Hello,

We supply rehabilitation equipment to physiotherapy clinics and need a powered walking exoskeleton for the lower body. It is for gait training after a stroke or spinal cord injury. The wearer keeps balance with two forearm crutches, which belong to the set. We expect to sell 100 sets a year.

Each set is shared, so a therapist must refit it between patients: 1.60 to 1.85 m tall, up to 100 kg, 370 to 440 mm across the hips, in their own shoes up to 270 mm long. For walking, each leg is set up to 15° outward and the toes up to 25° outward. A seated patient needs each leg to swing 40° out of the way without tools.

Our gait data ask for 35 N m sustained and 95 N m peak at each hip and knee, from straight to 90°, at up to 150°/s at the hip and 200°/s at the knee. Hips move from 15° back to 110° forward, knees from straight to 110°. The foot must give 8° up and down and return by itself. Walking speed is 2 km/h.

The set, with batteries and crutches, should weigh no more than 24.2 kg. At its widest hip setting, with the legs parallel, it must pass an 800 mm doorway. Our chargers are 48 V. Plan on 250 W average and at least one hour per charge, with batteries changed in the clinic.

If power fails or someone presses stop, a standing patient must not sink at the knees. The therapist walks behind, commands the steps, and may pull back with 500 N to steady the patient. Either crutch must take the patient's full weight for a moment, with its grip set anywhere from 800 to 950 mm above the floor.

Use is indoors. Whatever lies against the back must come off for washing without tools.

Please send us your proposal.

# The design

**What the frame must carry**

The wearer's weight goes through their own legs into the soles and the floor. The frame supplies joint moments. A 100 kg wearer has a leg of about 16 kg; held level, it asks 16 × 9.81 × 0.36 = 57 N m of the hip. The frame's own leg comes on top and has still to be added; until then the 95 N m peak sizes the leg structure.

Thigh and shank lengths are each about 0.245 of stature, so 1.60 to 1.85 m needs roughly 392 to 453 mm. I give the thigh 385 to 460 mm, the shank 390 to 460 mm, and the space between the hip cushions 360 to 455 mm.

**A drive that lies along the leg**

The obvious drive is a motor and reducer in line with the joint. A 43 mm motor, 20 mm brake, 9 mm encoder and even a 20 mm reducer make 92 mm across the leg. A motor lying lengthwise, turning a ball screw that pulls a crank, fits a housing 36 mm thick, 57 mm over the motor. The frame is then about 680 mm wide over its cable loops at the widest hip setting. In-line knee drives would add about 50 mm a side and leave little of the doorway.

One cartridge serves all four joints: a 48 V, 185 W frameless motor (0.6 N m rated, 1.65 N m peak) on a 12 × 3 ball screw. At 90 % efficiency the thrust is 2π × 0.6 × 0.9 / 0.003 = 1,130 N rated and 3,110 N peak.

The hip has a 39 mm crank and an 82 mm rod, the knee a 47 mm crank and a 155 mm rod. The smallest lever from straight to 90° is 33.2 mm at the hip and 31.9 mm at the knee, both with the leg straight. That gives 38 and 36 N m rated, 103 and 99 N m peak. The lever falls to 21 mm with the hip fully back, and to 19 mm with the knee folded.

The knee housing runs round the joint at a radius of about 60 mm, behind it as well as in front. Cut back behind, it would leave a gap to the shank link that closes on a finger as the knee straightens. Round, it keeps that gap under 3 mm from straight to folded.

**Keeping side force off the screw**

A short rod pushes sideways. At 90° of hip flexion, 95 N m needs 2.6 kN of thrust and brings 1.6 kN across; at 135° the side force is 3.5 kN. A size 12 rail with a long block, 5.9 kN static, takes that. The drive's full 3,110 N would bring 6.3 kN there, so the controller has to hold the hip to 95 N m, a limit still to be set. The rod's two cheeks straddle the screw and hang on trunnions that cross its axis, so thrust tips neither nut nor block.

Carriage and rods are 42CrMo4. The knee's cheeks bow round the hub. With 1,580 N on each and about 9.7 mm of offset, bending and tension reach some 210 MPa.

**Knees that hold without power**

A brake on the knee joint itself would need the full torque. On the motor shaft, 2.2 N m is enough: 2π × 2.2 / 0.003 = 4,600 N, or 147 N m at the straight knee before screw friction helps. It is a permanent-magnet brake that closes when power goes. The hips have none and swing free.

The stop button has two contacts. One cuts the motor supply. The other takes the supply from the gate and brake drivers, so the brakes close even while moving motors feed the rail.

**Spreading the legs below the hip drive**

With the spreading hinge between pack and hip drive, the drive would tilt with the leg. Its top stands 250 mm above the pivot and would move about 160 mm inward at 40°, with less than 100 mm to the pack at the narrowest hip setting. So the hinge sits 72 mm below the flexion axis and the drive stays upright.

A spring plunger frees the leg by hand, to 45°. Its pin passes through a block that two set screws place anywhere from −2 to 22°. Below it, a swivel clamped in a slotted quadrant sets the toes from 5° in to 30° out.

**Length and width adjustment**

Exchangeable leg sections would mean parts to store and change between patients. I use 22 mm round slides in slit clamps, with engraved scales. A screw in a slot stops each from turning or coming out. With a 14 mm bore and the guide slot, 95 N m bends the thigh slide to about 125 MPa, a quarter of the yield of 7075-T6. Its endurance limit is only some 160 MPa, so fatigue at the scale's ticks and the slot's ends must be worked out. The hips move on flat bars in a pelvis beam.

**A foot that gives**

A driven ankle would add two motors at the end of the leg, where mass costs most hip torque. Two 123 N/mm die springs on 33 mm arms give about 46 N m at the 10° stops. The 300 mm sole carries heel and toe force sensors.

**Pack, power and cables**

One large battery behind the case would stand out toward the therapist. Two packs beside it, 56 mm deep, keep the pack 350 mm wide. Each lifts off keyhole studs for charging. Together they hold 480 Wh.

Each driven joint has its own servo board, cooled through the case by a finned plate. A resistor burns braking energy. The therapist has a ring handle and a pendant with a step key, held by magnets.

The hip drive plugs into the case. The knee's 9 mm cable arcs over the hip and hangs in a loop beside the knee to a plug pair, so a leg comes off without opening the case.

**Processes for 100 sets**

At 400 drives a year, casting or moulding tools are hard to justify and would freeze the shapes.

- Shells, links and beam are milled from 7075, the torso case from 6061. Pockets get cutter radii.
- Cans, round slides and axles are turned. Axles and rod pins are then hardened and ground.
- Plates are laser cut and, where needed, bent.
- Covers, battery cases and pendant are printed in PA12.
- Pads and straps are cut flat, then glued or sewn.

Motors, screws, rails, bearings, brakes, springs, buckles and connectors are bought.

**Assembly and service**

Each cartridge is built on its frame, closed into the two shells with its loom, and capped. The motor can slides off without disturbing the thrust bearings. Foot, shank, knee, swivel and hip join into a leg, which slides into the pelvis and is clamped. Pendant, harness and batteries come last. The back pad and the shoulder straps' liners peel off hook tape for washing, and give access to the plate that closes the case.

**Check against the brief**

- Body sizes: met; 385 to 460 mm thigh, 390 to 460 mm shank, 360 to 455 mm hips. Shoes: met, 297 mm from heel cup to toe.
- Leg angles: met; 22° locked outward, 30° toes out, 45° seated.
- Torque from straight to 90°: not yet shown at the drives. The 36 N m rated and 99 N m peak assume 90 % efficiency, without bush and rail friction; the straight knee needs 35 / (2π × 0.6 × 0.0319 / 0.003) = 87 %, to be measured on a warm drive. Missed in the leg, where the swivel stub has no fatigue margin at 95 N m; the rest of the leg structure is to be tested.
- Joint speed: to be tested at 35 N m, missed at 95 N m. At 200°/s and a 47 mm lever the knee motor turns at 3,280 rpm, above its rated point of 2,940 rpm, and 95 N m asks 1.07 N m of it. It needs a faster winding, and servo boards for more current. A third fewer turns would put the rated point at 4,400 rpm, but draw 6 A rated and 16.5 A peak, where the boards give 4 and 11 A. The boards, and the leads and fuses that feed them, have to be worked out for that.
- Motion: met; hip 20° back to 135° forward, ending at 128° with thighs under 400 mm; knee 0 to 130°; ankle 10° each way.
- Walking at 2 km/h: to be tested.
- Mass: missed. The pieces add up to 27.8 kg and the wiring to 0.3 kg, against 24.2 kg. Without one battery it would lose about 1.4 kg but run only 240 / 250 = 0.96 hours. Would you accept 28.5 kg, which leaves 0.4 kg for the changes named below?
- Doorway: met, about 680 mm without the crutches.
- Running time on the 48 V packs: met by calculation, 480 / 250 = 1.9 hours. Do your chargers suit 13 lithium cells, 13 × 4.2 = 54.6 V when full, and which plug do they have?
- Knees without power: met by calculation, at least 147 N m from straight to 90° against the 95 N m peak; how far a knee gives before its brake closes is to be tested.
- Pull of 500 N: the handle's bars reach about 110 MPa, where 6061-T6 yields at 240; the case floor under its posts is to be tested.
- Crutches: grip height met, 780 to 1,005 mm in 25 mm steps. With 1,000 N acting 75 mm out on the grip, the upper tube, of the same alloy, sees about 140 MPa; the spring button is to be tested.
- Washing: met. The back pad peels off with its cover, lumbar pads and seat flap. The shoulder straps above it are screwed on, so each has a 4 mm liner toward the back that peels off too.

Known weak spots:

- I estimate 400 MPa at the corner of the swivel stub's lock window at 95 N m, close to its endurance limit. It needs a fatigue test. A break could let the wearer fall: the stub needs more section there until the sum leaves a fatigue margin, and the plunger's pin must still reach both cheeks of the fork. A tongue 20 mm thick instead of 16 would bring it to about 400 × (16 / 20)² = 256 MPa, but spreads the fork by 4 mm. The fork's cheeks, the finger room behind the thigh and a plunger with 4 mm more stroke have to be worked out for it.
- The hip's encoder cable bends on a 12 mm radius, tighter than the usual 15 mm. It needs a wider path in the housing or a thinner cable.

**A stub that may crack**

The model that follows does not yet have the stronger stub, the faster winding, the servo boards for it and the easier bend for the hip's encoder cable. Its release waits for these four, for the hip's torque limit, for the sums and tests left open above, and for your answers on the mass and the chargers.

design.py (build123d, millimetres) builds the pieces and their assembly, and ends with product, the parts list, where each made piece names the folder of its shop programs. Its other words: bodies: what moves as one, the first standing still; joins: how the copies of a body hold; joints: a tree, each at 0 in the pose drawn; stops: copies that meet at the end of a range; loops: pins that close a linkage; couples: gears, screws, belts and cables; springs: their two ends; order: each copy with the way it comes from, and how far; show: about six seconds of the product at work; beside: lies by the product; slings: cloth or cord fast to two bodies; bends: pressed aside as the other moves; limbs: a latch, tab or flap that bends as part of its piece; carries: the load of its use; yearly: how many are made in a year; spec: the ratings, loads, sizes and flows of such a product; drives: what moves each axis; tools: tool points with their payload; balances: it walks, flies, swims or balances; harnesses: wires and cables with their ends, holds and runs, cut to length; tolerances: datums, sizes and fits that matter, by piece. Part 1 of 5:

FILE: design.py
"""Lower-body walking exoskeleton with ball screw drives at hips and knees."""

import math
from collections import defaultdict
from functools import cache, partial

from build123d import *


# ---- Skeleton. x is the wearer's left, y is backward, z is up.
HIP_WIDTH, HIP_WIDTHS = 360, (360, 455)
THIGH, THIGHS = 440, (385, 460)
SHANK, SHANKS = 420, (390, 460)
ANKLE_HEIGHT = 100
HIP_RANGE, KNEE_RANGE, ANKLE_SWING = (-20, 135), (0, 130), 10  # with a thigh under 400 the controller ends the hip at 128
ABDUCTION, LOCKED_ABDUCTION, ROTATION = (-2, 45), (-2, 22), (-5, 30)  # unlocked, the legs spread to 45 for donning
SIDES = {"left": 1, "right": -1}
STRIDE = {"left": (2, 2), "right": (27, 53)}  # flexion of hip and knee
HIP_HEIGHT = ANKLE_HEIGHT + SHANK + THIGH * math.cos(math.radians(STRIDE["left"][0]))

# ---- Fits and fasteners. Machine screws go in with medium thread lock; what the therapist sets has a nylon insert or patch.
BUSH_PRESS, RUN, BOND, LEAD_IN = 0.04, 0.04, 0.05, 0.5
PITCH = {3: 0.5, 4: 0.7, 5: 0.8, 6: 1, 8: 1.25, 10: 1.5, 18: 1}
CLEAR = {3: 3.4, 4: 4.5, 5: 5.5, 6: 6.6, 8: 9}
DOWEL = 5
# The legs' tubes slide into their sockets with retaining compound, are turned until the holes meet, and are pinned before it sets
PIN_HOLE, TUBE_FLOAT = DOWEL + 0.1, 0.5
TIGHT = {5: 4.98, 6: 5.98, 10: 9.97, 12: 11.94}  # undersize reamers, for pins that are pressed in
F7, BUSH_PLAY = {8: 7.98, 12: 11.975}, 0.05  # journals for PTFE-lined bushes, whose bore closes as they are pressed in
WASHER = {3: (7, 3.2, 0.5), 4: (9, 4.3, 0.8), 5: (15, 5.3, 1.2), 8: (16, 8.4, 1.6)}  # outside, bore, thickness

# ---- Drive. From the pivot, x points to the ball screw, y along it to the motor, z along the pivot.
HIP_TILT, KNEE_TILT = 15, 7
KNEE_RISE = 95  # the knee's cartridge stands this much further from its pivot
SCREW_X, SCREW_D, SCREW_LEAD, SCREW_LENGTH = 57, 12, 3, 147
NUT_D, NUT_LENGTH, NUT_NOSE, NOSE_LENGTH, NUT_SEAT = 22, 20, 18, 8, 22
PIN_D, ROD_BUSH, TONGUE, CRANK_WEB = 8, 10, 17, {"hip": 13, "knee": 10}
PIN_END, PIN_HALF, CIRCLIP = 6, 14.6, (9, 5.7, 0.7)  # circlip: outside, groove, thickness
CRANK, CRANK_HUB, CRANK_TIP, SHIM = {"hip": 39, "knee": 47}, {"hip": 14.5, "knee": 19}, 8.5, (26, 1)
HIP_CRANK, KNEE_CRANK = 20, 40  # crank angles with the leg straight
KEY_ANGLE = KNEE_TILT + 60 - KNEE_CRANK  # the two keys lie under corners of the axle's hexagon
HIP_ROD, KNEE_ROD, HIP_BOW, KNEE_BOW = 82, 155, (30, 2), (44, 10.5)  # a bow's place along the rod, and its height
ROD_WIDTH, ROD_EYES, ROD_THICK, ROD_Z = 12, (7, 8), 4, TONGUE / 2 + 0.2  # the cheeks straddle the ball screw
TRUNNION_END, KEEPER, RACE_WIDTH = ROD_Z + ROD_THICK + 0.2, (12, 3.2, 0.8), 14  # keeper washer: outside, bore, thickness
FRAME_HALF, FRAME_BACK, RAIL_X = 14, 92, 85
FRAME_TOP, FRAME_FOOT, FRAME_LUG, FRAME_NOSE = 152, -36, 11, 33
FRAME_SCREWS, FRAME_DOWELS = [(86, 146.5), (86, -30.5)], [(37.5, 146.5), (76.5, 146.5), (76.5, -30.5)]  # a dowel on each side of the thrust
SPINE_SCREW = (88.5, 53)  # steadies the rail against the side force of the hip's short rod
RAIL_START, RAIL_LENGTH, RAIL_PITCH, RAIL_END = -22, 150, 25, 12.5  # size 12 profile rail
RAIL_HOLES = [RAIL_START + RAIL_END + y for y in range(0, RAIL_LENGTH, RAIL_PITCH)]
BLOCK_X, CARRIAGE_FOOT, CARRIAGE_HALF, NUT_BOSS, HEAD_ROOM = 15, 3, 13.5, 23, 6  # from the screw's axis
BLOCK_LENGTH, BLOCK_THREAD, RAIL_THREAD, RAIL_SUNK = 45.4, 3.5, 4.5, 1
BLOCK_HOLES = [(y, z) for y in (-10, 10) for z in (-10, 10)]

# ---- Motor. z runs up from the top of the drive frame
CAN_D, CAN_HEIGHT, CAN_PILOT = 50, 80, 24
THRUST, TAIL, PIVOT = (10, 26, 16), (6, 13, 5), (20, 37, 9)  # bearings: bore, outside, width
PIVOT_SEAT, TAIL_SEAT = PIVOT[1] - 0.01, TAIL[1] - 0.01  # M7
HUB_BORE, AXLE_R = PIVOT[0] - 0.03, PIVOT[0] / 2 + 0.004  # R7, k5
THRUST_Z = 1.5
THRUST_TOP = THRUST_Z + THRUST[2]
CAN_SHELF = THRUST_TOP - 0.2  # the retainer bears on the outer rings alone
STATOR_D, STATOR_BORE, STATOR_Z, STATOR_LENGTH = 46, 28, 21, 43
STATOR_TOP = STATOR_Z + STATOR_LENGTH
CAN_SCREWS = [(x, y) for x in (-13.5, 13.5) for y in (-9.5, 9.5)]
CAN_FOOT, FOOT_SCREW_Z, FOOT_SCREWS, FOOT_THREAD = 3, 12, (0, 120, 240), 5
RETAINER_THICK, LEAD_HOLE, LEAD_HOLE_Z = 3, 8, 67.5
BELL_SPIGOT, BELL_FLANGE, BELL_THREAD = 8, 2, 7.5
BELL_TOP, BELL_SCREW_Z = CAN_HEIGHT + BELL_FLANGE, CAN_HEIGHT - BELL_SPIGOT / 2
BELL_SCREWS, CAP_SCREWS = (45, 225), (90, 270)
ENCODER_SCREWS = [(-11.5, 11.5), (11.5, -11.5)]
BRAKE_SCREWS, BRAKE_SEAT, REGISTER = [polar(15.5, angle) for angle in range(20, 360, 90)], 14, (16, 1.5)  # brake and encoder each stand in a register
BRAKE_HEIGHT, ENCODER_EAR, TAIL_FLAT, ROTOR_FLAT, HUB_D, HUB_SCREW_Z = 20, 2, 2.5, 4.5, 12, 5

# ---- Drive housings
SHELL_HALF, SHELL_WALL, SHELL_SKIN, SHELL_EDGE = 18, 2.5, 1.7, 2
SHELL_BACK, SHELL_NECK = 95, 24
BEARING_Z, BOSS_Z, BOSS_R, SEAT_R, SEAT_Z, COLLAR_D = 12, 23, 26, 22.5, ROD_Z + ROD_THICK + 0.5, 25
GUARD_R, HIP_NOSE, HIP_CHIN, HIP_CORNER = 60, -30, -52, 24
GUARD_SEAM = [(73, 29), (-28, 75)]  # the line between the knee's guard and its drive housing runs back from a step in the front edge
BRUSH, BRUSH_FLAT = 2.5, 3.5
POST_R, POST_D, BUFFER_D = 33, 8, 12
HIP_POSTS, KNEE_POSTS = (74, 103), (76.4, -128.5)  # the buffers lie just past the ends of the range
SENSOR_ANGLE, PORT_R, PORT_D, HIP_PORT, SENSOR_SCREW_R = 80, 50, 10, 14, 22.5
SENSOR_BOARD_Z, SENSOR_BOARD, SENSOR_COVER_Z = BOSS_Z + 3.2, (-8, 35, 14, 1), BOSS_Z + 5  # board: from, to, width, thickness
SENSOR_SEAT, JUNCTION_EAR, HIP_BADGE = 3.5, 2.5, (64, 14)
AXLE_HEAD, AXLE_HEX, AXLE_BORE, END_THREAD, WASHER_THICK = 1.5, 17, (13, 26), 14, 4
KEY, KEY_SEAT, KEYWAY = (6, 22), 6.5, 12.8
MAGNET_D, MAGNET_HEIGHT, HOLDER_D, HOLDER_HEIGHT = 6, 3, 13, 6
HIP_PAD_D, HIP_PAD_PLATE, HIP_PAD_THICK, HOOD_D, HOOD_HEIGHT = 74, 2, 12, 26, 11
LEG_X = HIP_WIDTH / 2 + BOSS_Z + HIP_PAD_PLATE + HIP_PAD_THICK
HIP_CLIPS = [(36, 76), (72, 52)]
HIP_PAD_SCREWS = [(0, -SENSOR_SCREW_R), (0, SENSOR_SCREW_R)]
JUNCTION_AT, JUNCTION_LENGTH, JUNCTION_WIDTH, PLUG_Z = (4, 130), 118, 32, 12
JUNCTION_SCREWS = [(x, y) for x in (-20, 20) for y in (-32, 28)]
JUNCTION_PORT = (11, 172)
PLUG_D, PLUG_LENGTH, SOCKET_LENGTH, PLUG_Y, FOOT_NOTCH, TIE_TONGUE = 18, 42, 24, -55, 10, 6
CAP_SKIRT, CAP_WALL, CAP_PLAY, CAP_SEAT, CAP_SEAM, SKIRT_SCREW = 100, 2, 0.3, 27.2, 0.15, (33, 108)
CAP_ROWS = [(106, 14, 18.5), (128, 28, 24.5), (150, 36, 28.3), (172, 37.5, 28.6), (194, 37.5, 28.6), (216, 37, 28.6),
            (236, 35, 28.3), (254, 30.5, 26), (266, 24, 21), (272, 16, 14), (274, 9, 8)]  # height, half depth, half width
CAP_VENTS, CAP_GILLS, CAP_EYE, VENT_WIDTH = range(171, 220, 8), [*range(128, 153, 8), 238, 244], (SCREW_X + 22, 244), 2.5

# ---- Thigh. Heights are below the hip axis.
FORK_HALF, FORK_CHEEK, FORK_TIP, FORK_THICK, FORK_ROOT, FORK_END = 17.5, 25, 19.5, 20, 61, 106
HINGE_Z, HINGE_PIN, LOCK_Z = 72, 10, 98
STUB_Z, STUB_D, STUB_TONGUE, STUB_FLANGE = 114, 18, 16, (28, 6)
LOCK_BLOCK, LOCK_FRAME, LOCK_SCREW = (14, 13), (-25, 20), 16  # the block's length and height, the frame's ends
LOCK_TRAVEL = [round((LOCK_Z - HINGE_Z) * math.sin(math.radians(angle)), 1) for angle in LOCKED_ABDUCTION]
QUADRANT_R, QUADRANT_THICK, QUADRANT_SLOT = 28, 7, 8.2
BUSH_WALL = 1
SWIVEL_Z, SWIVEL_SIZE, SWIVEL_LENGTH, SWIVEL_BEARING = STUB_Z + BUSH_WALL, (36, 40), 65, 37
SWIVEL_PIN, SWIVEL_CLIP, SUPPORT_Z = 54, (8, 48), 27
SUPPORT_SCREWS, STRAP_SCREWS = [(x, y) for x in (-7, 7) for y in (-6, 6)], [(0, -16), (0, 16)]
PLUNGER_THREAD, PLUNGER_NOSE, PLUNGER_PIN, PLUNGER_STROKE, PLUNGER_BARREL = 12, 11, 8, 20, 18
THIGH_SLIDE_Z, THIGH_SLIDE_D, THIGH_SLIDE_HEAD, THIGH_SLIDE_LENGTH, THIGH_SLIDE_BORE = 158, 22, 28, 182, 14
SOCKET_FOOT, SOCKET_TOP, SOCKET_BACK, SOCKET_GUIDE = 68, 204, 17, 130  # above the knee
SOCKET_SCREWS, SOCKET_CLAMP, CLAMP_SPOT = [(20, y) for y in (78, 126, 174)], (-23, 196), (13, 2)
SLIT, SAW_D, SOCKET_SAW = 2, 80, (-48, 180)
GUIDE_TIP, GUIDE_SLOT, GUIDE_DEPTH = 4.5, 4.6, 2.2
TICK_PITCH, TICK_CUTTER, TICK_DEPTH = 10, 2, 0.2
THIGH_R, BAND_WIDTH, BAND_THICK, BAND_FLAT, BAND_WRAP = 81, 50, 1.5, 26, (90, 35)  # it wraps in front, and behind
SUPPORT_THICK, SUPPORT_TIP, SUPPORT_WIDTH, STRAP_THICK, TAB_WIDTH = 7, 2.5, 44, 3, 44
STRAP_PLATE, THIGH_PAD, HOOK, PEEL = 3, 6, 1, 25  # hook tape sinks by its thickness into a strap's loop face
UNDERLAP, SLEEVE_START = 100, 16  # degrees round the thigh

# ---- Shank. Heights are below the knee axis.
LINK_Z, LINK_FACE, LINK_HALF, LINK_END = BOSS_Z + 1, 38, 17, 135
PINCH_Y, PINCH_SEAT, PINCH_SPOT, HEX_PLAY = 15, 8, 10.5, 0.1  # the screw that clamps the link on the axle's hexagon
TUBE_Z, TUBE_D, TUBE_LENGTH, TUBE_PIN = 108, 28, 154, 119
TUBE_COLLAR, TUBE_GUIDE, TUBE_CLAMP, TUBE_SAW = (44, 19), 144, (8, -16, -146), (-48, -130)
SHANK_SLIDE_D, SHANK_SLIDE_BORE, SHANK_SLIDE_LENGTH = 22, 14, 217
SHANK_CLIP, TUBE_SEAT, SHIN_PAD, CALF_SIDE = 44, 17, 8, 28
CUFF_Z, CUFF_X, CUFF_FRONT, CUFF_HEIGHT, CUFF_FLAT, CUFF_R, CUFF_WRAP = 103, 103, 72, 122, 15, 46, 90
ARM_WIDTH, ARM_TIP, ARM_HEIGHT, ARM_EDGE, ARM_SCREW, CALF_STRAP = 16, 8, 20, 2, 9, 48
CALF_Y, CALF_RIVET = (ARM_HEIGHT + CALF_STRAP + 4) / 2, 7

# ---- Ankle and foot. On the sole, x runs forward from the ankle and y outward from the foot's middle.
ANKLE_HALF, ANKLE_THICK, ANKLE_TOP, ANKLE_PIN = 53, 15, 24, 12
ANKLE_SCREWS, ANKLE_FEET = [(11, -25), (40, -79)], [(x, 7.5) for x in (-10, 10)]
ROCKER_HALF, ROCKER_STOP, ROCKER_ARM = 8, 16, 6
ROCKER_SEAT, ROCKER_TOP, ROCKER_PIN, ROCKER_NECK = 45, 75, 56, 14
# ISO 10243 die springs for a 25 hole and a 12.5 rod. At the stop they are 11.7 short, 18 %, inside the 20 % allowed for long life
SPRING_X, SPRING_D, SPRING_BORE = 33, 24.2, 13.2
SPRING_FLOOR, SPRING_FITTED, SPRING_FREE, SPRING_CAP = -73, 58, 64, 5
CAP_D, CAP_CUP, ADJUSTER_SHANK = 22, (10.2, 2), 41
TREAD, MIDSOLE, FOOT_PLATE = 3, 6, 5
SOLE = TREAD + MIDSOLE + FOOT_PLATE
FOOT_X, HEEL, TOE, TOE_BEND, TOE_R, TOE_LIFT = 95, -70, 230, 150, 60, 10
FORCE_SENSORS, FORCE_SENSOR_D, FOOT_PORT = [(-30, 0), (122, 0)], 25, (-30, 64)
BINDING_X, BINDING_WIDTH, BINDING_THICK, BINDING_FLAT = 68, 76, 3, 38
BINDING_SCREWS, BINDING_PLATE = [(x, y) for x in (-20, 0, 20) for y in (-14, 14)], 3
BINDING_SIDE, BINDING_TIP, INSTEP_R, INSTEP_WRAP, CROWN_R = 46, 22, 40, 45, 10
LADDER_WIDTH, LADDER_TEETH, PAWL_PIVOT, PAWL_LIFT = 19, range(-14, 59, 4), (6, 9), 25
HEEL_X, HEEL_THICK, HEEL_SCREWS = -40, 3, [(-10, -22), (-10, 22)]

# ---- Pack. Seen from behind, x is to the right, y is up from the hip axis, z is back from the case's rim.
PACK_Y = 112
CASE_HALF, CASE_FOOT, CASE_TOP, CASE_DEPTH, CASE_WALL, CASE_FLOOR = 92, 96, 545, 50, 3.5, 2
CASE_SCREWS = [(x, y) for x in (-85, 85) for y in (350, 470)] + [(0, CASE_FOOT + 7)]
BEAM_Y, BEAM_HALF, BEAM_HEIGHT, BEAM_Z, BEAM_TOP = 55, 134, 76, 14.5, 38.5
BEAM_LIP, BEAM_WAIST = 32.5, (52, 27)  # the lips are low between the slides: half length, height
BEAM_SCREWS = [(x, BEAM_Y + y) for x in (-78, 78) for y in (-BEAM_LIP, BEAM_LIP)]
BEAM_DOWELS, DOWEL_SLOT = [(x, BEAM_Y + BEAM_LIP) for x in (-62, 62)], (7, 15)  # the second dowel stands in a slot
SLIDE_Z, SLIDE_THICK, SLIDE_HEIGHT, SLIDE_LENGTH, SLIDE_BOLT = 24, 14, 54, 196, 18
SLIDE_CLAMPS, SLIDE_SLOT = (104, 124), 8.2
EAR_HALF, EAR_POCKET, EAR_KEY, EAR_SPOT = (12, 34), (SLIDE_THICK + 0.12, 61), 2, 15.5  # the slide's end is keyed into the ear
SERVO_SIZE, MAIN_SIZE, BOARD_THICK, BOARD_Z, BOARD_INSET = (74, 100), (150, 110), 1.6, 43.5, 4.5
SERVO_X, SERVO_Y, MAIN_Y = 40, {"hip": 205, "knee": 312}, 432
BRIDGE_PAD = (0, -17, 54, 24, 1)  # under a servo board's transistors: x, y, length, width, thickness
GLAND_Y, GLAND_Z, GLAND_THREAD, GLAND_HOLE = {"hip": 119, "knee": 143}, 24, 16, 16.5
HIP_SOCKET, HIP_PLUG = 10, (15, 32)  # the socket's depth; the plug's diameter and reach
SINK_Y, SINK_SIZE, SINK_BASE, FIN_HEIGHT, FIN_PITCH, FIN_THICK, FINS = 245, (176, 210), 2, 11, 8.5, 1.5, 15
SINK_SCREWS = [(x, y) for x in (-82, 82) for y in (-60, 88)] + [(x, y) for x in (-30, 30) for y in (-98, 98)]
SINK_WINDOWS = [(164, 16), (228, 48), (271, 16), (323, 24)]  # y, height: here the heat sink alone closes the case
HATCH_Y, HATCH_SIZE, HATCH_HEIGHT, COVER_WALL = 462, (136, 120), 15, 2
HATCH_SCREWS = [(x, y) for x in (-49, 49) for y in (-10, 40)]
HATCH_WINDOWS = [(8, 84, 84), (-28, 108, 20)]  # y, width, height: over the main board's test pads, and over its blade fuses
PELVIS_COVER, PELVIS_SCREWS = (-35, 128, 64), [(-70, 55), (70, 55)]  # from, to, depth
HANDLE_X, HANDLE_Y, HANDLE_BAR, HANDLE_THICK, HANDLE_EDGE, HANDLE_POST = 79, (369, 531), 22, 13, 4, 38
HANDLE_SCREWS = [(x, y) for x in (-HANDLE_X, HANDLE_X) for y in HANDLE_Y]
HANDLE_POCKET = (12, 10)  # width and depth, in the underside of each bar: x, y, length, angle
HANDLE_POCKETS = [(0, HANDLE_Y[0] + 3.5, 120, 0), (0, HANDLE_Y[1], 86, 0), *[(hand * (HANDLE_X - 1.5), sum(HANDLE_Y) / 2, 130, 90) for hand in (1, -1)]]
CRADLE_SCREWS, CRADLE_FOOT, HANDLE_SEAT, HATCH_SEAT, PELVIS_SEAT = (-50, 50), 6, 6.5, 10.5, 3
BUTTON_X, BUTTON_Z, BUTTON_D = 22, 24, 16
TOP_COVER, TOP_SCREWS, TOP_SEAT, TOP_THREAD = (124, 42, 5), [(-55, 0), (55, 0)], 2, 7
TIE_MOUNT = (228, 16)
RESISTOR_AT, RESISTOR_SIZE, RESISTOR_SCREWS = (62, 511), (38, 25, 12), [(-15, 0), (15, 0)]  # SOT-227
CUT_OUT_AT, CUT_OUT_SIZE = (37, 518), (16, 10, 4.5)  # the thermal switch beside it, TO-220
CORD_PORT, CORD_D, COIL_R, COIL_PITCH = (-48, 396), 4, 6, 6
BATTERY_Y, BATTERY_LENGTH, BATTERY_WIDTH, BATTERY_DEPTH, BATTERY_WALL, BATTERY_LID = 398, 285, 83, 56, 2, 3
BATTERY_STUDS, BATTERY_DROP, STUD_Z, STUD_NECK, STUD_HEAD = (-88, 112), 12, 26, 7, 12
BATTERY_SCREWS = [(x, y) for x in (-18, 22) for y in (-136, 136)]
CELL_PACK, DOCK_Y, DOCK_D, DOCK_PROUD, DOCK_FLANGE = (38, 258, 70), 0, 20, 1.5, 5
DOCK_SCREWS = [(3, -15), (3, 15)]  # off centre, so that the dock fits one way only
DETENT_Y, DETENT_HOLE, DETENT_BALL, DETENT_DEPTH, DETENT_LENGTH = 72, 3.5, 4.5, 0.8, 16
BACK_THICK, BACK_FOOT, WING_R, WING_ANGLE, WING, WING_TOP = 1, 45, 40, 35, 52, 470
PAD_THICK, PAD_COVER, PAD_TOP = 15, 1, 495
PAD_TAPE, PAD_TAPES_AT, PAD_Z = (25, 340), [(-32, 305), (32, 305)], BACK_THICK + 2 * HOOK
WAIST_STRAPS, WAIST_FRONT, WAIST_R, WEBBING = (103, 185), 140, 120, 2
WAIST_SCREWS, SIDE_SCREW, STRAP_TAIL = list(zip((66, 85), WAIST_STRAPS)), (85, 275), 42
HARNESS_SCREWS = [(hand * x, y) for x, y in (*WAIST_SCREWS, SIDE_SCREW) for hand in (1, -1)]
BELLY_Y, BELLY_HEIGHT, BELLY_THICK, HEM = sum(WAIST_STRAPS) / 2, 190, 4, (10, 1)
SHOULDER_X, SHOULDER_Y, SHOULDER_WIDTH, SHOULDER_THICK, SHOULDER_R = 55, 500, 58, 4, (42, 78)
SHOULDER_FLAT, SHOULDER_TAIL, CHEST_DROP, CHEST_HALF = 80, 68, 14, 125
SHOULDER_LINER = 4  # the heads of the straps' screws lie sunk in it
BUCKLE_BAR, BUCKLE_END, BUCKLE_WEB, TAB_LAP, SIDE_TAIL, CHEST_TAIL = 27, 36, 25, 38, 150, 50  # bars and ends from a buckle's middle; the straps' free tails
BUCKLE_MOUTH, BUCKLE_CATCH, BUCKLE_TIP = 14, -3, -16
SHOULDER_SPREAD, CHEST_SPREAD, ANCHOR_Y, ANCHOR_STEP = 49, 57, CASE_TOP - 7, 11
SHOULDER_SCREWS = [(hand * SHOULDER_X + step, ANCHOR_Y) for hand in (1, -1) for step in (-ANCHOR_STEP, ANCHOR_STEP)]
SIDE_STRAP, ANCHOR_R, PIPING = (7, 66), 9, 4  # the side strap runs so many degrees outward, and backward
STRAP_LAP, STRAP_GAP, RIVET_STEP, RIVET_HOLE, WAIST_CORNER, WAIST_END = 30, 2, 13, 4.2, 15, 30
PENDANT_HALF, PENDANT_WIDTH, PENDANT_FACE, PENDANT_BACK, PENDANT_WALL, PENDANT_TILT = 108, 66, 14, 12, 2, 40
PENDANT_AT = (0, 548, 126)
PENDANT_SCREWS, PENDANT_MAGNETS = [(x, y) for x in (-85, 85) for y in (-18, 18)], (-30, 30)
PENDANT_BOARD, PENDANT_BOARD_Z, DISPLAY_X, DISPLAY_SIZE = (188, 46), 0.7, -25, (108, 36, 9)
KEY_X, KEY_PITCH, MENU_KEY, STEP_KEY, KEY_STEM = 54, 14.5, (39.5, -14.5), (88, 0), 4
KEY_TRAVEL, KEY_PLAY, GASKET = 0.25, 0.7, 1  # keys and display stand this far clear of the face
PEGS, PEG_R, PEG_HEIGHT = [(-16, 0), (16, 0)], 4, 4
PENDANT_SEAT, CORD_NECK, STRAIN_RELIEF = -2, 7, 18

CORD_WAY = [(-152, 520, 112), (-168, 430, 100), (-163, 355, 98), (-136, 328, 98), (-108, 352, 110), (-90, 388, 120), (-57, 396, 113)]

# ---- Wiring: bundles, sockets (x, y of the footprint on its board) and their pins
LEG_CABLE, HIP_CABLE, LOOM, FOOT_CABLE = 9, 7, 6, 4
SERVO_SOCKETS = {"J1": (-31, 26), "J2": (-7.92, -43), "J3": (4, 44)}
MAIN_SOCKETS = {"J1": (60.5, 2), "J2": (-60.5, 2), "J3": (-34.5, -46), "J4": (-14.5, -46), "J5": (5.5, -46), "J6": (25.5, -46), "J7": (-48, 42), "J8": (46, 44), "J9": (62, -18),
                "J10": (-66, 34), "J11": (62, -43), "J12": (-64, -43), "J13": (-50, 50.5)}
PENDANT_SOCKET = (-62, 0)
BUS_PINS = ["VM", "VM", "ID", "CANH", "GND", "GND", "RUN", "CANL"]
MOTOR_PINS = ["U", "V", "W", "BRAKE+", "BRAKE-"]
ENCODER_PINS, ANGLE_PINS, FOOT_PINS = ["+5V", "GND", "ENC_A", "ENC_B", "ENC_PWM"], ["+3V3", "GND", "ANGLE"], ["+3V3", "HEEL", "+3V3", "TOE"]
SIGNAL_PINS = ENCODER_PINS + ANGLE_PINS + FOOT_PINS
CORD_PINS, STOP_PINS = ["+5V", "GND", "CANH", "CANL"], ["STOP_A", "STOP_B", "+5V", "RUN"]
DUMP_PINS, CUT_OUT_PINS = ["VM_DUMP", "DUMP"], ["STOP_B", "STOP_C"]

# ---- Crutches
CRUTCH_GRIP, CRUTCH_ARM, CRUTCH_CRANK, CRUTCH_BEND = 955, 200, 15, 100
CRUTCH_UPPER, CRUTCH_LOWER, CRUTCH_WALL, LOWER_WALL, CRUTCH_JOINT = 25, 22, 1.4, 1.2, 450
CRUTCH_LEG, CRUTCH_HOLES, CRUTCH_PIN = (30, 600), range(520, 746, 25), 570
CRUTCHES = {"left": ((612, -555), (440, -270)), "right": ((-575, -265), (-315, -150))}  # tip and grip, seen from above


# ==== Features that many pieces share
CUT = Mode.SUBTRACT
X, Y, Z = Vector(1, 0, 0), Vector(0, 1, 0), Vector(0, 0, 1)


def polar(radius, angle):
    return radius * math.cos(math.radians(angle)), radius * math.sin(math.radians(angle))


def turned(x, y, angle):
    return tuple(Vector(x, y).rotate(Axis.Z, angle))[:2]


def facing(point, way, x_dir=None):
    """A place at the point, with its z axis along the way."""
    return Plane(origin=point, z_dir=way, x_dir=x_dir).location


def radial(radius, angle, z):
    return facing((*polar(radius, angle), z), (*polar(1, angle), 0))


def level(z):
    return Plane.XY.offset(z)


def outline(*corners, mode=Mode.ADD):
    """Adds a polygon to the sketch; a corner's third number is its radius."""
    points, stops = [Vector(c[0], c[1]) for c in corners], []
    for k, corner in enumerate(corners):
        here = points[k]
        back, on = (points[k - 1] - here).normalized(), (points[(k + 1) % len(points)] - here).normalized()
        if len(corner) < 3:
            stops.append([here])
            continue
        half = math.acos(back.dot(on)) / 2
        reach, bulge = corner[2] / math.tan(half), corner[2] / math.sin(half) - corner[2]
        stops.append([here + back * reach, here + (back + on).normalized() * bulge, here + on * reach])
    edges = []
    for stop, following in zip(stops, stops[1:] + stops[:1]):
        if len(stop) == 3:
            edges.append(Edge.make_three_point_arc(*stop))
        if (following[0] - stop[-1]).length > 1e-6:
            edges.append(Edge.make_line(stop[-1], following[0]))
    face = Face(Wire(edges))
    add(face if face.normal_at().Z > 0 else -face, mode=mode)


def both_sides(*corners):
    """The corners of an outline that is symmetric about the y axis, from those of its right half."""
    return [*corners, *[(-c[0], *c[1:]) for c in reversed(corners) if c[0]]]


def disc(d, z0, z1, mode=Mode.ADD):
    with Locations((0, 0, (z0 + z1) / 2)):
        Cylinder(d / 2, abs(z1 - z0), mode=mode)


def block(x0, x1, y0, y1, z0, z1, mode=Mode.ADD):
    with Locations(((x0 + x1) / 2, (y0 + y1) / 2, (z0 + z1) / 2)):
        Box(abs(x1 - x0), abs(y1 - y0), abs(z1 - z0), mode=mode)


def hexagon(flats, z0, z1, mode=Mode.ADD):
    with BuildSketch(level(z0)) as section:
        RegularPolygon(flats / 2, 6, major_radius=False)
    extrude(section.sketch, amount=z1 - z0, mode=mode)


def lathe(profile):
    """Revolves (radius, z) corners about z."""
    with BuildSketch(Plane.XZ) as section:
        outline(*profile)
    revolve(section.sketch, Axis.Z)


def holes(places, d, depth, mouth=0):
    """Holes down from the places; mouth is the width of a 45 degree lead-in or countersink."""
    with Locations(*places):
        disc(d, -depth, 0, CUT)
        if mouth:
            with Locations((0, 0, -mouth / 2)):
                Cone(d / 2, d / 2 + mouth, mouth, mode=CUT)


def tapped(places, d, depth):
    """Blind threads, with the tap drill two pitches deeper."""
    holes(places, d, depth)
    holes(places, d - PITCH[d], depth + 2 * PITCH[d])


def countersunk(places, d, depth, sunk=0):
    holes(places, CLEAR[d], depth, (2.24 * d - CLEAR[d]) / 2 + sunk)


def on_top(points, z):
    return [Pos(x, y, z) for x, y in points]


def underneath(points, z):
    return [Pos(x, y, z) * Rot(180, 0, 0) for x, y in points]


def mirrored(piece, plane):
    with BuildPart() as part:
        add(piece)
        mirror(about=plane, mode=Mode.REPLACE)
    return part.part


class Sheet:
    """A flat blank with bends across x. Each side lists, from x = 0 outward, (straight, inner radius, angle up)."""

    def __init__(self, thick, right=(), left=(), ends=(0, 0)):
        self.thick, self.sides, self.blank = thick, {1: right, -1: left}, None
        self.x1, self.x0 = (way * (sum(s + self.allowance(r, a) for s, r, a in self.sides[way]) + end) for way, end in zip((1, -1), ends))

    def k_factor(self, radius):
        return 0.38 if radius <= self.thick else 0.43 if radius <= 3 * self.thick else 0.5

    def allowance(self, radius, angle):
        return math.radians(abs(angle)) * (radius + self.k_factor(radius) * self.thick)

    def cut(self, builder):
        self.blank = builder.sketch.face()
        return self

    def strip(self, width, corner=3, eyes=(), eye_d=0):
        with BuildSketch() as blank:
            with Locations(((self.x0 + self.x1) / 2, 0)):
                RectangleRounded(self.x1 - self.x0, width, corner)
            if eyes:
                with Locations(*eyes):
                    Circle(eye_d / 2, mode=CUT)
        return self.cut(blank)

    def stages(self, way):
        """Each flat of a side: its ends on the blank, where it lies once bent, and the bend that follows."""
        x, place = 0, Location()
        for straight, radius, angle in self.sides[way]:
            end, height = x + way * straight, self.thick + radius if angle > 0 else -radius
            yield x, end, place, (height, -way * angle)
            x = end + way * self.allowance(radius, angle)
            place = place * Pos(end, 0, height) * Rot(0, -way * angle, 0) * Pos(-x, 0, -height)
        yield x, self.x1 if way > 0 else self.x0, place, None

    def place(self, x, y, z=0):
        """Where a point on one of the blank's flats lies once bent."""
        return [p for start, _, p, _ in self.stages(1 if x >= 0 else -1) if abs(start) <= abs(x) + 1e-6][-1] * Pos(x, y, z)

    def bent(self):
        flat, solids = Solid.extrude(self.blank, Z * self.thick), []
        for way in (1, -1):
            for start, end, place, bend in self.stages(way):
                if abs(end - start) < 1e-6:
                    continue
                zone = Solid.make_box(abs(end - start), 2000, 100, Plane((min(start, end), -1000, -50)))
                for solid in flat.intersect(zone).solids():
                    solids.append(place * solid)
                    for face in solid.faces().filter_by(Axis.X) if bend else ():
                        if abs(face.center().X - end) < 1e-4:
                            solids.append(place * Solid.revolve(face, abs(bend[1]), Axis((end, 0, bend[0]), Y * bend[1])))
        with BuildPart() as part:
            add(solids)
        return part.part


# ==== Drive cartridge, alike at all four joints
def make_drive_frame():
    head, lug = FRAME_TOP - FRAME_LUG, FRAME_FOOT + FRAME_LUG
    with BuildPart() as part:
        with BuildSketch():
            outline((FRAME_BACK, FRAME_FOOT, 5), (FRAME_BACK, FRAME_TOP, 1), (FRAME_NOSE, FRAME_TOP, 2), (FRAME_NOSE, head, 2),
                    (RAIL_X, head, 3), (RAIL_X, lug, 3), (70, lug, 2), (70, FRAME_FOOT, 4))
        extrude(amount=FRAME_HALF, both=True)
        holes(on_top([*FRAME_SCREWS, SPINE_SCREW], FRAME_HALF), 4, 2 * FRAME_HALF)
        holes(on_top(FRAME_DOWELS, FRAME_HALF), TIGHT[DOWEL], 2 * FRAME_HALF, 0.3)
        countersunk([facing((FRAME_BACK, y, 0), X) for y in RAIL_HOLES], 4, FRAME_BACK - RAIL_X, RAIL_SUNK)
        holes([MOTOR], CAN_PILOT, FRAME_LUG, LEAD_IN)
        holes([MOTOR * Pos(x, y) for x, y in CAN_SCREWS], 3, FRAME_LUG)
    return part.part


MOTOR = facing((SCREW_X, FRAME_TOP, 0), Y, X)
NUT = facing((0, NUT_SEAT, 0), Y, X)
TRUNNION = [(F7[PIN_D] / 2 - 0.3, TRUNNION_END), (F7[PIN_D] / 2, TRUNNION_END - 0.3)]


def make_carriage():
    """The rod's trunnions cross the screw's axis, so the thrust tips neither the nut nor the rail block. The block lies under them and takes only the side force."""
    foot, boss, heel = BLOCK_X - CARRIAGE_FOOT, NUT_BOSS / 2, -6.5
    with BuildPart() as part:
        with BuildSketch():
            outline((-boss, CARRIAGE_HALF), (foot, CARRIAGE_HALF, 3.2), (foot, -CARRIAGE_HALF), (BLOCK_X, -CARRIAGE_HALF), (BLOCK_X, NUT_SEAT), (-boss, NUT_SEAT))
        extrude(amount=CARRIAGE_HALF, both=True)
        with BuildSketch():
            outline((-boss, heel, 5), (foot, heel, 5.5), (foot, -CARRIAGE_HALF), (BLOCK_X, -CARRIAGE_HALF), (BLOCK_X, NUT_SEAT), (-boss, NUT_SEAT))
        extrude(amount=TONGUE / 2, both=True)
        with BuildSketch(Plane.XZ.offset(-NUT_SEAT)):
            Rectangle(4 * BLOCK_X, 4 * BLOCK_X)
            corners = [(-boss, boss - 1, 9.5), (foot - 4, CARRIAGE_HALF), (BLOCK_X, CARRIAGE_HALF)]
            outline(*corners, *[(x, -z, *r) for x, z, *r in reversed(corners)], mode=CUT)
        extrude(amount=NUT_SEAT - CARRIAGE_HALF, mode=CUT)
        lathe(solid_to_axis(TRUNNION + [(r, -z) for r, z in reversed(TRUNNION)]))
        holes([NUT], SCREW_D + 1, NUT_SEAT - heel)
        tapped([NUT], NUT_NOSE, NOSE_LENGTH + 3.5)
        seats = [facing((-boss, y, z), -X) for y, z in BLOCK_HOLES]
        holes(seats, HEAD_ROOM, boss + foot)
        holes(seats, CLEAR[3], boss + BLOCK_X)
        holes([Pos(0, 0, TRUNNION_END)], 3, 2 * TRUNNION_END)
    return part.part


BLOCK_OUTSIDE = [((CAN_PILOT - RUN) / 2 - LEAD_IN, -3), ((CAN_PILOT - RUN) / 2, LEAD_IN - 3), ((CAN_PILOT - RUN) / 2, 0), (CAN_D / 2 - 1, 0), (CAN_D / 2, 1), (CAN_D / 2, CAN_FOOT),
                 ((STATOR_D - RUN) / 2, CAN_FOOT), ((STATOR_D - RUN) / 2, CAN_SHELF - LEAD_IN), ((STATOR_D - RUN) / 2 - LEAD_IN, CAN_SHELF)]
BLOCK_INSIDE = [(THRUST[1] / 2 + 0.3, CAN_SHELF), (THRUST[1] / 2, CAN_SHELF - 0.3), (THRUST[1] / 2, THRUST_Z), (10, THRUST_Z), (10, -3)]


def make_bearing_block():
    """Carries the screw's thrust pair. The motor comes off it whole, and leaves the retainer's screws open."""
    with BuildPart() as part:
        lathe(BLOCK_OUTSIDE + BLOCK_INSIDE)
        holes(underneath(CAN_SCREWS, 0), CLEAR[3], THRUST_TOP)
        tapped([radial(STATOR_D / 2, a, FOOT_SCREW_Z) for a in FOOT_SCREWS], 3, FOOT_THREAD)
    return part.part


CAN_INSIDE = [(STATOR_D / 2 + LEAD_IN, CAN_HEIGHT), (STATOR_D / 2, CAN_HEIGHT - LEAD_IN), (STATOR_D / 2, STATOR_Z), (22, STATOR_Z),
              (22, STATOR_Z - 2), (STATOR_D / 2, STATOR_Z - 2), (STATOR_D / 2, CAN_FOOT + LEAD_IN), (STATOR_D / 2 + LEAD_IN, CAN_FOOT)]
CAN_HOLES = [radial(CAN_D / 2, a, BELL_SCREW_Z) for a in BELL_SCREWS + CAP_SCREWS] + [radial(CAN_D / 2, a, FOOT_SCREW_Z) for a in FOOT_SCREWS]


def make_motor_can():
    with BuildPart() as part:
        lathe([(CAN_D / 2, CAN_FOOT), (CAN_D / 2, CAN_HEIGHT), *CAN_INSIDE])
        holes(CAN_HOLES, CLEAR[3], 4)
        holes([radial(CAN_D / 2, 180, LEAD_HOLE_Z)], LEAD_HOLE, 4)
    return part.part


def bearing_retainer():
    with BuildSketch() as blank:
        Circle(21)
        Circle(9, mode=CUT)
    return Sheet(RETAINER_THICK, ends=(21, 21)).cut(blank)


def make_bearing_retainer():
    with BuildPart() as part:
        extrude(bearing_retainer().blank, amount=RETAINER_THICK)
        countersunk(on_top(CAN_SCREWS, RETAINER_THICK), 3, RETAINER_THICK)
    return part.part


BELL_OUTSIDE = [((STATOR_D - RUN) / 2 - LEAD_IN, -BELL_SPIGOT), ((STATOR_D - RUN) / 2, LEAD_IN - BELL_SPIGOT), ((STATOR_D - RUN) / 2, 0), (CAN_D / 2, 0),
                (CAN_D / 2, BELL_FLANGE - LEAD_IN), (CAN_D / 2 - LEAD_IN, BELL_FLANGE)]
BELL_REGISTER = [(REGISTER[0] / 2 + 0.3, BELL_FLANGE), (REGISTER[0] / 2, BELL_FLANGE - 0.3), (REGISTER[0] / 2, BELL_FLANGE - REGISTER[1]), (5, BELL_FLANGE - REGISTER[1])]
BELL_INSIDE = [(5, -2.5), (TAIL_SEAT / 2, -2.5), (TAIL_SEAT / 2, 0.3 - BELL_SPIGOT), (TAIL_SEAT / 2 + 0.3, -BELL_SPIGOT)]


def make_end_bell():
    with BuildPart() as part:
        lathe(BELL_OUTSIDE + BELL_REGISTER + BELL_INSIDE)
        tapped([radial(STATOR_D / 2, a, -BELL_SPIGOT / 2) for a in BELL_SCREWS + CAP_SCREWS], 3, BELL_THREAD)
        holes(on_top(ENCODER_SCREWS + BRAKE_SCREWS, BELL_FLANGE), 3, BELL_SPIGOT + BELL_FLANGE)
    return part.part


def rod_plate(length, bow):
    """One cheek of a connecting rod, from the crank to the carriage. It is bowed to pass the pivot's hub and bearings."""
    (peak, height), (near, far) = bow, ROD_EYES
    rise, fall = height * near / peak, height * far / (length - peak)
    with BuildSketch() as blank:
        outline((-near, rise - near, near - 1), (peak, -height - ROD_WIDTH / 2, 80), (length + far, fall - far, far - 1), (length + far, fall + far, far - 1),
                (peak, ROD_WIDTH / 2 - height, 40), (-near, rise + near, near - 1))
    return Sheet(ROD_THICK, ends=(length + far, near)).cut(blank)


def make_rod_plate(length, bow):
    with BuildPart() as part:
        extrude(rod_plate(length, bow).blank, amount=ROD_THICK)
        holes([Pos(0, 0, ROD_THICK)], TIGHT[PIN_END], ROD_THICK)
        holes([Pos(length, 0, ROD_THICK)], ROD_BUSH, ROD_THICK)
    return part.part


def make_hip_rod():
    return make_rod_plate(HIP_ROD, HIP_BOW)


def make_knee_rod():
    return make_rod_plate(KNEE_ROD, KNEE_BOW)


GROOVE_Z, GROOVE_WIDTH = ROD_Z + ROD_THICK + 0.1, CIRCLIP[2] + 0.1
ROD_PIN = [(PIN_END / 2 - 0.3, PIN_HALF), (PIN_END / 2, PIN_HALF - 0.3), (PIN_END / 2, ROD_Z), (F7[PIN_D] / 2 - 0.3, ROD_Z), (F7[PIN_D] / 2, ROD_Z - 0.3)]


def make_rod_pin():
    """Its shoulders space the cheeks, and circlips keep them on."""
    with BuildPart() as part:
        lathe(solid_to_axis(ROD_PIN + [(r, -z) for r, z in reversed(ROD_PIN)]))
        with BuildSketch(level(GROOVE_Z), level(-GROOVE_Z - GROOVE_WIDTH)):  # DIN 471
            Circle(PIN_END)
            Circle(CIRCLIP[1] / 2, mode=CUT)
        extrude(amount=GROOVE_WIDTH, mode=CUT)
    return part.part


CAP_SEATS = [Pos(SCREW_X, FRAME_TOP + BELL_SCREW_Z, CAP_SEAT), Pos(*SKIRT_SCREW, SHELL_HALF + CAP_PLAY + CAP_WALL)]


def cap_bulb(wall):
    rows = [(y - wall * (k / (len(CAP_ROWS) - 1)) ** 6 + wall * (k == 0), a - wall, b - wall) for k, (y, a, b) in enumerate(CAP_ROWS)]
    with BuildPart() as bulb:
        for y, depth, width in rows:
            with BuildSketch(Plane((SCREW_X, y, 0), x_dir=X, z_dir=Y)):
                Ellipse(depth, width)
        loft()
    return bulb.part


def cap_skirt(wall):
    grow = CAP_PLAY + CAP_WALL - wall
    depth, width = SHELL_BACK - SHELL_NECK + 2 * grow, 2 * (SHELL_HALF + grow)
    with BuildPart() as skirt:
        for y, less in ((CAP_SKIRT - wall, 0), (FRAME_TOP + 6 - wall, 0), (FRAME_TOP + 16 - wall, 14)):
            with BuildSketch(Plane(((SHELL_BACK + SHELL_NECK) / 2, y, 0), x_dir=X, z_dir=Y)):
                RectangleRounded(depth - less, width - less, SHELL_EDGE + grow)
        loft(ruled=True)
    return skirt.part


@cache
def make_motor_cap_a():
    with BuildPart() as part:
        add(cap_bulb(0))
        add(cap_skirt(0))
        add(cap_bulb(CAP_WALL), mode=CUT)
        add(cap_skirt(CAP_WALL), mode=CUT)
        block(0, 120, 0, 300, -50, CAP_SEAM, CUT)
        with Locations(*[(SCREW_X + x, y, 23) for y in CAP_VENTS for x in (-24, 24)]):
            Box(40, VENT_WIDTH, 24, mode=CUT)
        with Locations(*[(SCREW_X, y, 27) for y in CAP_GILLS]):
            Box(18, VENT_WIDTH, 12, mode=CUT)
        with Locations(CAP_SEATS[0]):
            disc(10, CAN_D / 2 - CAP_SEAT, 0.3)
            disc(6.4, 0, 4, CUT)
        with Locations(CAP_SEATS[1]):
            disc(8, -CAP_PLAY - CAP_WALL, -1)
        holes(CAP_SEATS, CLEAR[3], 4)
        holes(on_top([CAP_EYE], 30), 5, 18)
        holes([facing((SCREW_X, CAP_ROWS[-1][0], 0), Y)], 5, 4)
    return part.part


def make_motor_cap_b():
    return mirrored(make_motor_cap_a(), Plane.XY)


# ==== Drive housings: two shells that meet in the leg's middle plane
def on_hip(y, z):
    """A point behind and above the hip axis, on the hip shell."""
    return turned(y, z, HIP_TILT)


def on_thigh(x, y):
    """A point ahead of the thigh's axis and above the knee, on the knee shell."""
    return turned(x, y, KNEE_TILT)


EAR_Y = PACK_Y + SLIDE_Z + SLIDE_THICK / 2
EAR = Pos(on_hip(EAR_Y, BEAM_Y)) * Rot(0, 0, HIP_TILT)
EAR_BOLTS = [on_hip(EAR_Y, BEAM_Y + z) for z in (-SLIDE_BOLT, SLIDE_BOLT)]
PORT = polar(PORT_R, SENSOR_ANGLE)
SENSOR_SCREWS = [polar(SENSOR_SCREW_R, SENSOR_ANGLE + a) for a in (-90, 90)]
HIP_SHELL_SCREWS = [*FRAME_SCREWS, SPINE_SCREW] + [polar(POST_R, a) for a in HIP_POSTS]
KNEE_SHELL_SCREWS = [(x, y + KNEE_RISE) for x, y in FRAME_SCREWS] + [polar(POST_R, a) for a in KNEE_POSTS] + [on_thigh(*p) for p in SOCKET_SCREWS]


def shell(kind, outer, room, mouth, reliefs, rise, screws):
    straight, span, port = (KNEE_CRANK, KNEE_RANGE, PORT_D) if kind == "knee" else (HIP_CRANK, HIP_RANGE, HIP_PORT)
    with BuildPart() as part:
        with BuildSketch():
            outline(*outer)
        extrude(amount=SHELL_HALF)
        fillet(part.edges().group_by(Axis.Z)[-1], SHELL_EDGE)
        with BuildSketch():
            outline(*room)
            offset(amount=-SHELL_WALL)
            outline(*mouth)
        extrude(amount=FRAME_HALF, mode=CUT)
        with BuildSketch():
            for relief in reliefs:
                outline(*relief)
            # Races clear the ends of the crank pin and of the trunnions.
            SlotArc(Edge.make_three_point_arc(*[polar(CRANK[kind], straight - angle) for angle in (span[0] - 3, sum(span) / 2, span[1] + 3)]), CIRCLIP[0] + 3)
            SlotCenterPoint((SCREW_X, rise + 50), (SCREW_X, rise - 2), RACE_WIDTH)
        extrude(amount=SHELL_HALF - SHELL_SKIN, mode=CUT)
        disc(2 * SEAT_R, SEAT_Z, FRAME_HALF)
        disc(2 * BOSS_R, SHELL_HALF, BOSS_Z)
        holes(underneath([(0, 0)], SEAT_Z), PIVOT_SEAT, BEARING_Z + PIVOT[2] - SEAT_Z, 0.3)
        holes(underneath([(0, 0)], BEARING_Z), PIVOT[1] - 4, BOSS_Z - BEARING_Z)
        countersunk(on_top(screws, SHELL_HALF), 4, SHELL_HALF - FRAME_HALF)
        holes(underneath([(x, y + rise) for x, y in FRAME_DOWELS], FRAME_HALF), DOWEL, SHELL_HALF - FRAME_HALF, 0.3)
        holes(on_top([PORT], SHELL_HALF), port, SHELL_HALF - FRAME_HALF)
        tapped(on_top(SENSOR_SCREWS, BOSS_Z), 3, 5.5)
        holes([Pos(0, rise) * Pos(*SKIRT_SCREW, SHELL_HALF)], 3, SHELL_HALF - FRAME_HALF)
    return part.part


HIP_MOUTH = [(-60, 62), (-10, 34), (68, -40), (80, -40), (97, -70), (-60, -70)]  # a finger has room behind the extended thigh


def hip_body(top):
    return [(SHELL_BACK, top, 3), (SHELL_NECK, top, 3), (SHELL_NECK, 82, 12), (HIP_NOSE, 38, 28), (HIP_NOSE, HIP_CHIN, HIP_CORNER), (SHELL_BACK, HIP_CHIN, 16)]


@cache
def make_hip_shell_a():
    back, front, low, high = EAR_Y + EAR_HALF[0], EAR_Y - EAR_HALF[0], BEAM_Y - EAR_HALF[1], BEAM_Y + EAR_HALF[1]
    ear = [(SHELL_BACK, 32, 15), (*on_hip(back, low), 8), (*on_hip(back, high), 6), (*on_hip(front, high), 6), (*on_hip(front, BEAM_Y + 10), 5), (SHELL_BACK, CAP_SKIRT - 4, 5)]
    reliefs = [[(-14, -46, 6), (66, -46, 6), (66, -18, 6), (88, -18, 6), (88, 48, 6), (30, 48, 6), (30, -30, 30), (-24, -30, 4)],
               [(42, 58, 6), (88, 58, 6), (88, 138, 6), (42, 138, 6)],
               [(98, 42, 5), (121, 57, 5), (108, 88, 5), (98, 88, 5)]]
    with BuildPart() as part:
        add(shell("hip", hip_body(FRAME_TOP) + ear, hip_body(FRAME_TOP + 20), HIP_MOUTH, reliefs, 0, HIP_SHELL_SCREWS))
        with Locations(HIP_BADGE):
            disc(44, SHELL_HALF, SHELL_HALF + 1)
        with BuildSketch(level(SHELL_HALF)):
            with Locations(EAR):
                RectangleRounded(*EAR_POCKET, 3.2)
            with Locations(*EAR_BOLTS):
                Circle(EAR_SPOT / 2)
        extrude(amount=-EAR_KEY, mode=CUT)
        holes(on_top(EAR_BOLTS, SHELL_HALF), CLEAR[8], SHELL_HALF)
        holes(on_top(HIP_CLIPS, SHELL_HALF), 4, SHELL_HALF - FRAME_HALF)
    return part.part


def make_hip_shell_b():
    return mirrored(make_hip_shell_a(), Plane.XY)

@cache
def make_knee_shell_a():
    def body(top, *step):
        return [(SHELL_BACK, top, 3), (SHELL_NECK, top, 3), (SHELL_NECK, 192, 5), (*on_thigh(-SOCKET_BACK, 186), 6), (*on_thigh(-SOCKET_BACK, 60), 6), (-GUARD_R, 29, 57),
                (-GUARD_R, -GUARD_R, GUARD_R), (GUARD_R, -GUARD_R, GUARD_R), (GUARD_R, 6, 20), *step, (SHELL_BACK, 56, 10)]

    top, (step_x, step_y) = FRAME_TOP + KNEE_RISE, GUARD_SEAM[0]
    mouth = [on_thigh(x, y) for x, y in ((-30, SOCKET_FOOT - 0.5), (16.5, SOCKET_FOOT - 0.5), (16.5, 210), (-30, 210))]
    reliefs = [[(29, 44, 6), (76, 44, 4), (64, 64, 6), (64, 76, 6), (88, 76, 6), (88, top - 14, 6), (39, top - 14, 6), (39, 186, 6), (29, 176, 6)],
               [(-14, -54, 5), (30, -48, 30), (53, -16, 30), (53, 10, 20), (69, 37, 4), (28, 37, 6), (28, -16, 20), (-10, -34, 6)],
               [(*on_thigh(x, y), 6) for x, y in ((-10, 107), (12, 107), (12, 151), (-10, 151))]]
    with BuildPart() as part:
        add(shell("knee", body(top, (step_x, step_y, 3.2), (step_x + 8, step_y, 3)), body(top + 20, (step_x, step_y, 6)), mouth, reliefs, KNEE_RISE, KNEE_SHELL_SCREWS))
        start, end = (Vector(x, y, SHELL_HALF - TICK_DEPTH + TICK_CUTTER / 2) for x, y in GUARD_SEAM)
        with Locations(facing(start, end - start)):
            disc(TICK_CUTTER, 0, (end - start).length, CUT)
        holes(on_top([JUNCTION_PORT], SHELL_HALF), PORT_D, SHELL_HALF - FRAME_HALF)
        holes([Pos(*JUNCTION_AT) * p for p in on_top(JUNCTION_SCREWS, SHELL_HALF)], 3, SHELL_HALF - FRAME_HALF)
    return part.part


def make_knee_shell_b():
    return mirrored(make_knee_shell_a(), Plane.XY)


def make_stop_buffer():
    with BuildPart() as part:
        disc(BUFFER_D, 0.5 - FRAME_HALF, FRAME_HALF - 0.5)
        disc(POST_D, -FRAME_HALF, FRAME_HALF, CUT)
    return part.part


def crank_web(kind, angle):
    """The corners of the web that is tangent to the crank's hub and tip."""
    length, hub = CRANK[kind], CRANK_HUB[kind]
    slope = math.degrees(math.acos((hub - CRANK_TIP) / length))
    (hub_x, hub_y), (tip_x, tip_y) = polar(hub, slope), polar(CRANK_TIP, slope)
    return [turned(x, y, angle) for x, y in ((hub_x, -hub_y), (length + tip_x, -tip_y), (length + tip_x, tip_y), (hub_x, hub_y))]


def crank_eye(kind, angle):
    with Locations(polar(CRANK[kind], angle)):
        disc(2 * CRANK_TIP - 2, -TONGUE / 2, TONGUE / 2)
    holes(on_top([polar(CRANK[kind], angle)], TONGUE / 2), ROD_BUSH, TONGUE, 0.3)


def make_hip_link():
    """The hip's crank, and the fork in which the leg spreads. y runs up the thigh."""
    angle, gap = HIP_CRANK - HIP_TILT, STUB_TONGUE / 2 + 0.1
    with BuildPart() as part:
        with BuildSketch() as fork:
            outline(*both_sides((gap, -FORK_ROOT, 3.2), (gap, -FORK_END, 1), (FORK_TIP, -FORK_END, 2), (FORK_TIP, 8.5 - LOCK_Z, 3.5), (FORK_CHEEK, -HINGE_Z - 7, 4),
                                (FORK_CHEEK, 3 - FORK_ROOT, 10), (FORK_HALF, 15 - FORK_ROOT, 10), (FORK_HALF, FORK_HALF, FORK_HALF)))
        extrude(amount=FORK_THICK / 2, both=True)
        with BuildSketch() as web:
            add(fork.sketch)
            outline(*crank_web("hip", angle))
            with Locations(polar(CRANK["hip"], angle)):
                Circle(CRANK_TIP)
            fillet([v for v in web.vertices() if 0 < v.X < FORK_HALF + 1 and -FORK_HALF < v.Y < -1], 6)
        extrude(amount=CRANK_WEB["hip"] / 2, both=True)
        disc(COLLAR_D, -BEARING_Z, BEARING_Z)
        holes([Pos(0, 0, BEARING_Z)], HUB_BORE, 2 * BEARING_Z, LEAD_IN)
        crank_eye("hip", angle)
        holes([facing((-FORK_CHEEK, -HINGE_Z, 0), -X)], TIGHT[HINGE_PIN], 2 * FORK_CHEEK, 0.3)
        holes([facing((-FORK_TIP, -LOCK_Z, 0), -X)], PLUNGER_THREAD, FORK_TIP)
        holes([facing((FORK_TIP, -LOCK_Z, 0), X)], PLUNGER_PIN, FORK_TIP)
    return part.part


def make_knee_crank():
    """The press fit carries a step's torque; two keys take what the drive's peak and the brake add"""
    half = BEARING_Z - SHIM[1]
    with BuildPart() as part:
        with BuildSketch():
            outline(*crank_web("knee", -KEY_ANGLE))
            with Locations(polar(CRANK["knee"], -KEY_ANGLE)):
                Circle(CRANK_TIP)
        extrude(amount=CRANK_WEB["knee"] / 2, both=True)
        disc(2 * CRANK_HUB["knee"], -half, half)
        holes([Pos(0, 0, half), *underneath([(0, 0)], -half)], HUB_BORE, 2 * half, LEAD_IN)
        crank_eye("knee", -KEY_ANGLE)
        block(-KEYWAY, KEYWAY, -KEY[0] / 2, KEY[0] / 2, -half, half, CUT)  # DIN 6885
    return part.part


AXLE_END = BEARING_Z + PIVOT[2]
AXLE_TOP = AXLE_END + AXLE_HEAD
AXLE_NECK = [(AXLE_R, AXLE_END), (12, AXLE_END), (12, AXLE_TOP)]
HIP_AXLE = [(PIVOT[0] / 2 - LEAD_IN, -AXLE_END), (AXLE_R, LEAD_IN - AXLE_END), *AXLE_NECK]
KNEE_AXLE = [(PIVOT[0] / 2 - 1, 0.5 - LINK_FACE), (AXLE_R, 1.5 - LINK_FACE), *AXLE_NECK]


def solid_to_axis(profile):
    return [(0, profile[0][1]), *profile, (0, profile[-1][1])]


def make_hip_axle():
    with BuildPart() as part:
        lathe(solid_to_axis(HIP_AXLE))
        holes([Pos(0, 0, AXLE_TOP)], HOLDER_D, HOLDER_HEIGHT)
        holes(underneath([(0, 0)], -AXLE_END), *AXLE_BORE)
    return part.part


def make_knee_axle():
    end = KNEE_AXLE[0][1]
    with BuildPart() as part:
        lathe(solid_to_axis(KNEE_AXLE))
        with BuildSketch(level(end)):
            Circle(PIVOT[0])
            RegularPolygon((AXLE_HEX - HEX_PLAY) / 2, 6, major_radius=False, mode=CUT)
        extrude(amount=0.5 - AXLE_END - end, mode=CUT)
        with BuildSketch(Plane.YZ.offset(KEY_SEAT), Plane.YZ.offset(-KEY_SEAT - KEY[0])):
            SlotOverall(KEY[1], KEY[0], rotation=90)
        extrude(amount=KEY[0], mode=CUT)
        holes([Pos(0, 0, AXLE_TOP)], HOLDER_D, HOLDER_HEIGHT)
        tapped(underneath([(0, 0)], end), 6, END_THREAD)
    return part.part


MAGNET_HOLDER = [((HOLDER_D - BOND) / 2 - LEAD_IN, -HOLDER_HEIGHT), ((HOLDER_D - BOND) / 2, LEAD_IN - HOLDER_HEIGHT), ((HOLDER_D - BOND) / 2, 0)]


def make_magnet_holder():
    """Keeps the steel axle from shorting the angle sensor's magnet"""
    with BuildPart() as part:
        lathe(solid_to_axis(MAGNET_HOLDER))
        holes([Pos(0, 0, 0)], MAGNET_D + 2 * BOND, MAGNET_HEIGHT)
    return part.part


END_WASHER = [(12.5, 0), (12.5, WASHER_THICK - 1), (11.5, WASHER_THICK)]


def make_end_washer():
    with BuildPart() as part:
        lathe(solid_to_axis(END_WASHER))
        countersunk([Pos(0, 0, WASHER_THICK)], 6, WASHER_THICK)
    return part.part
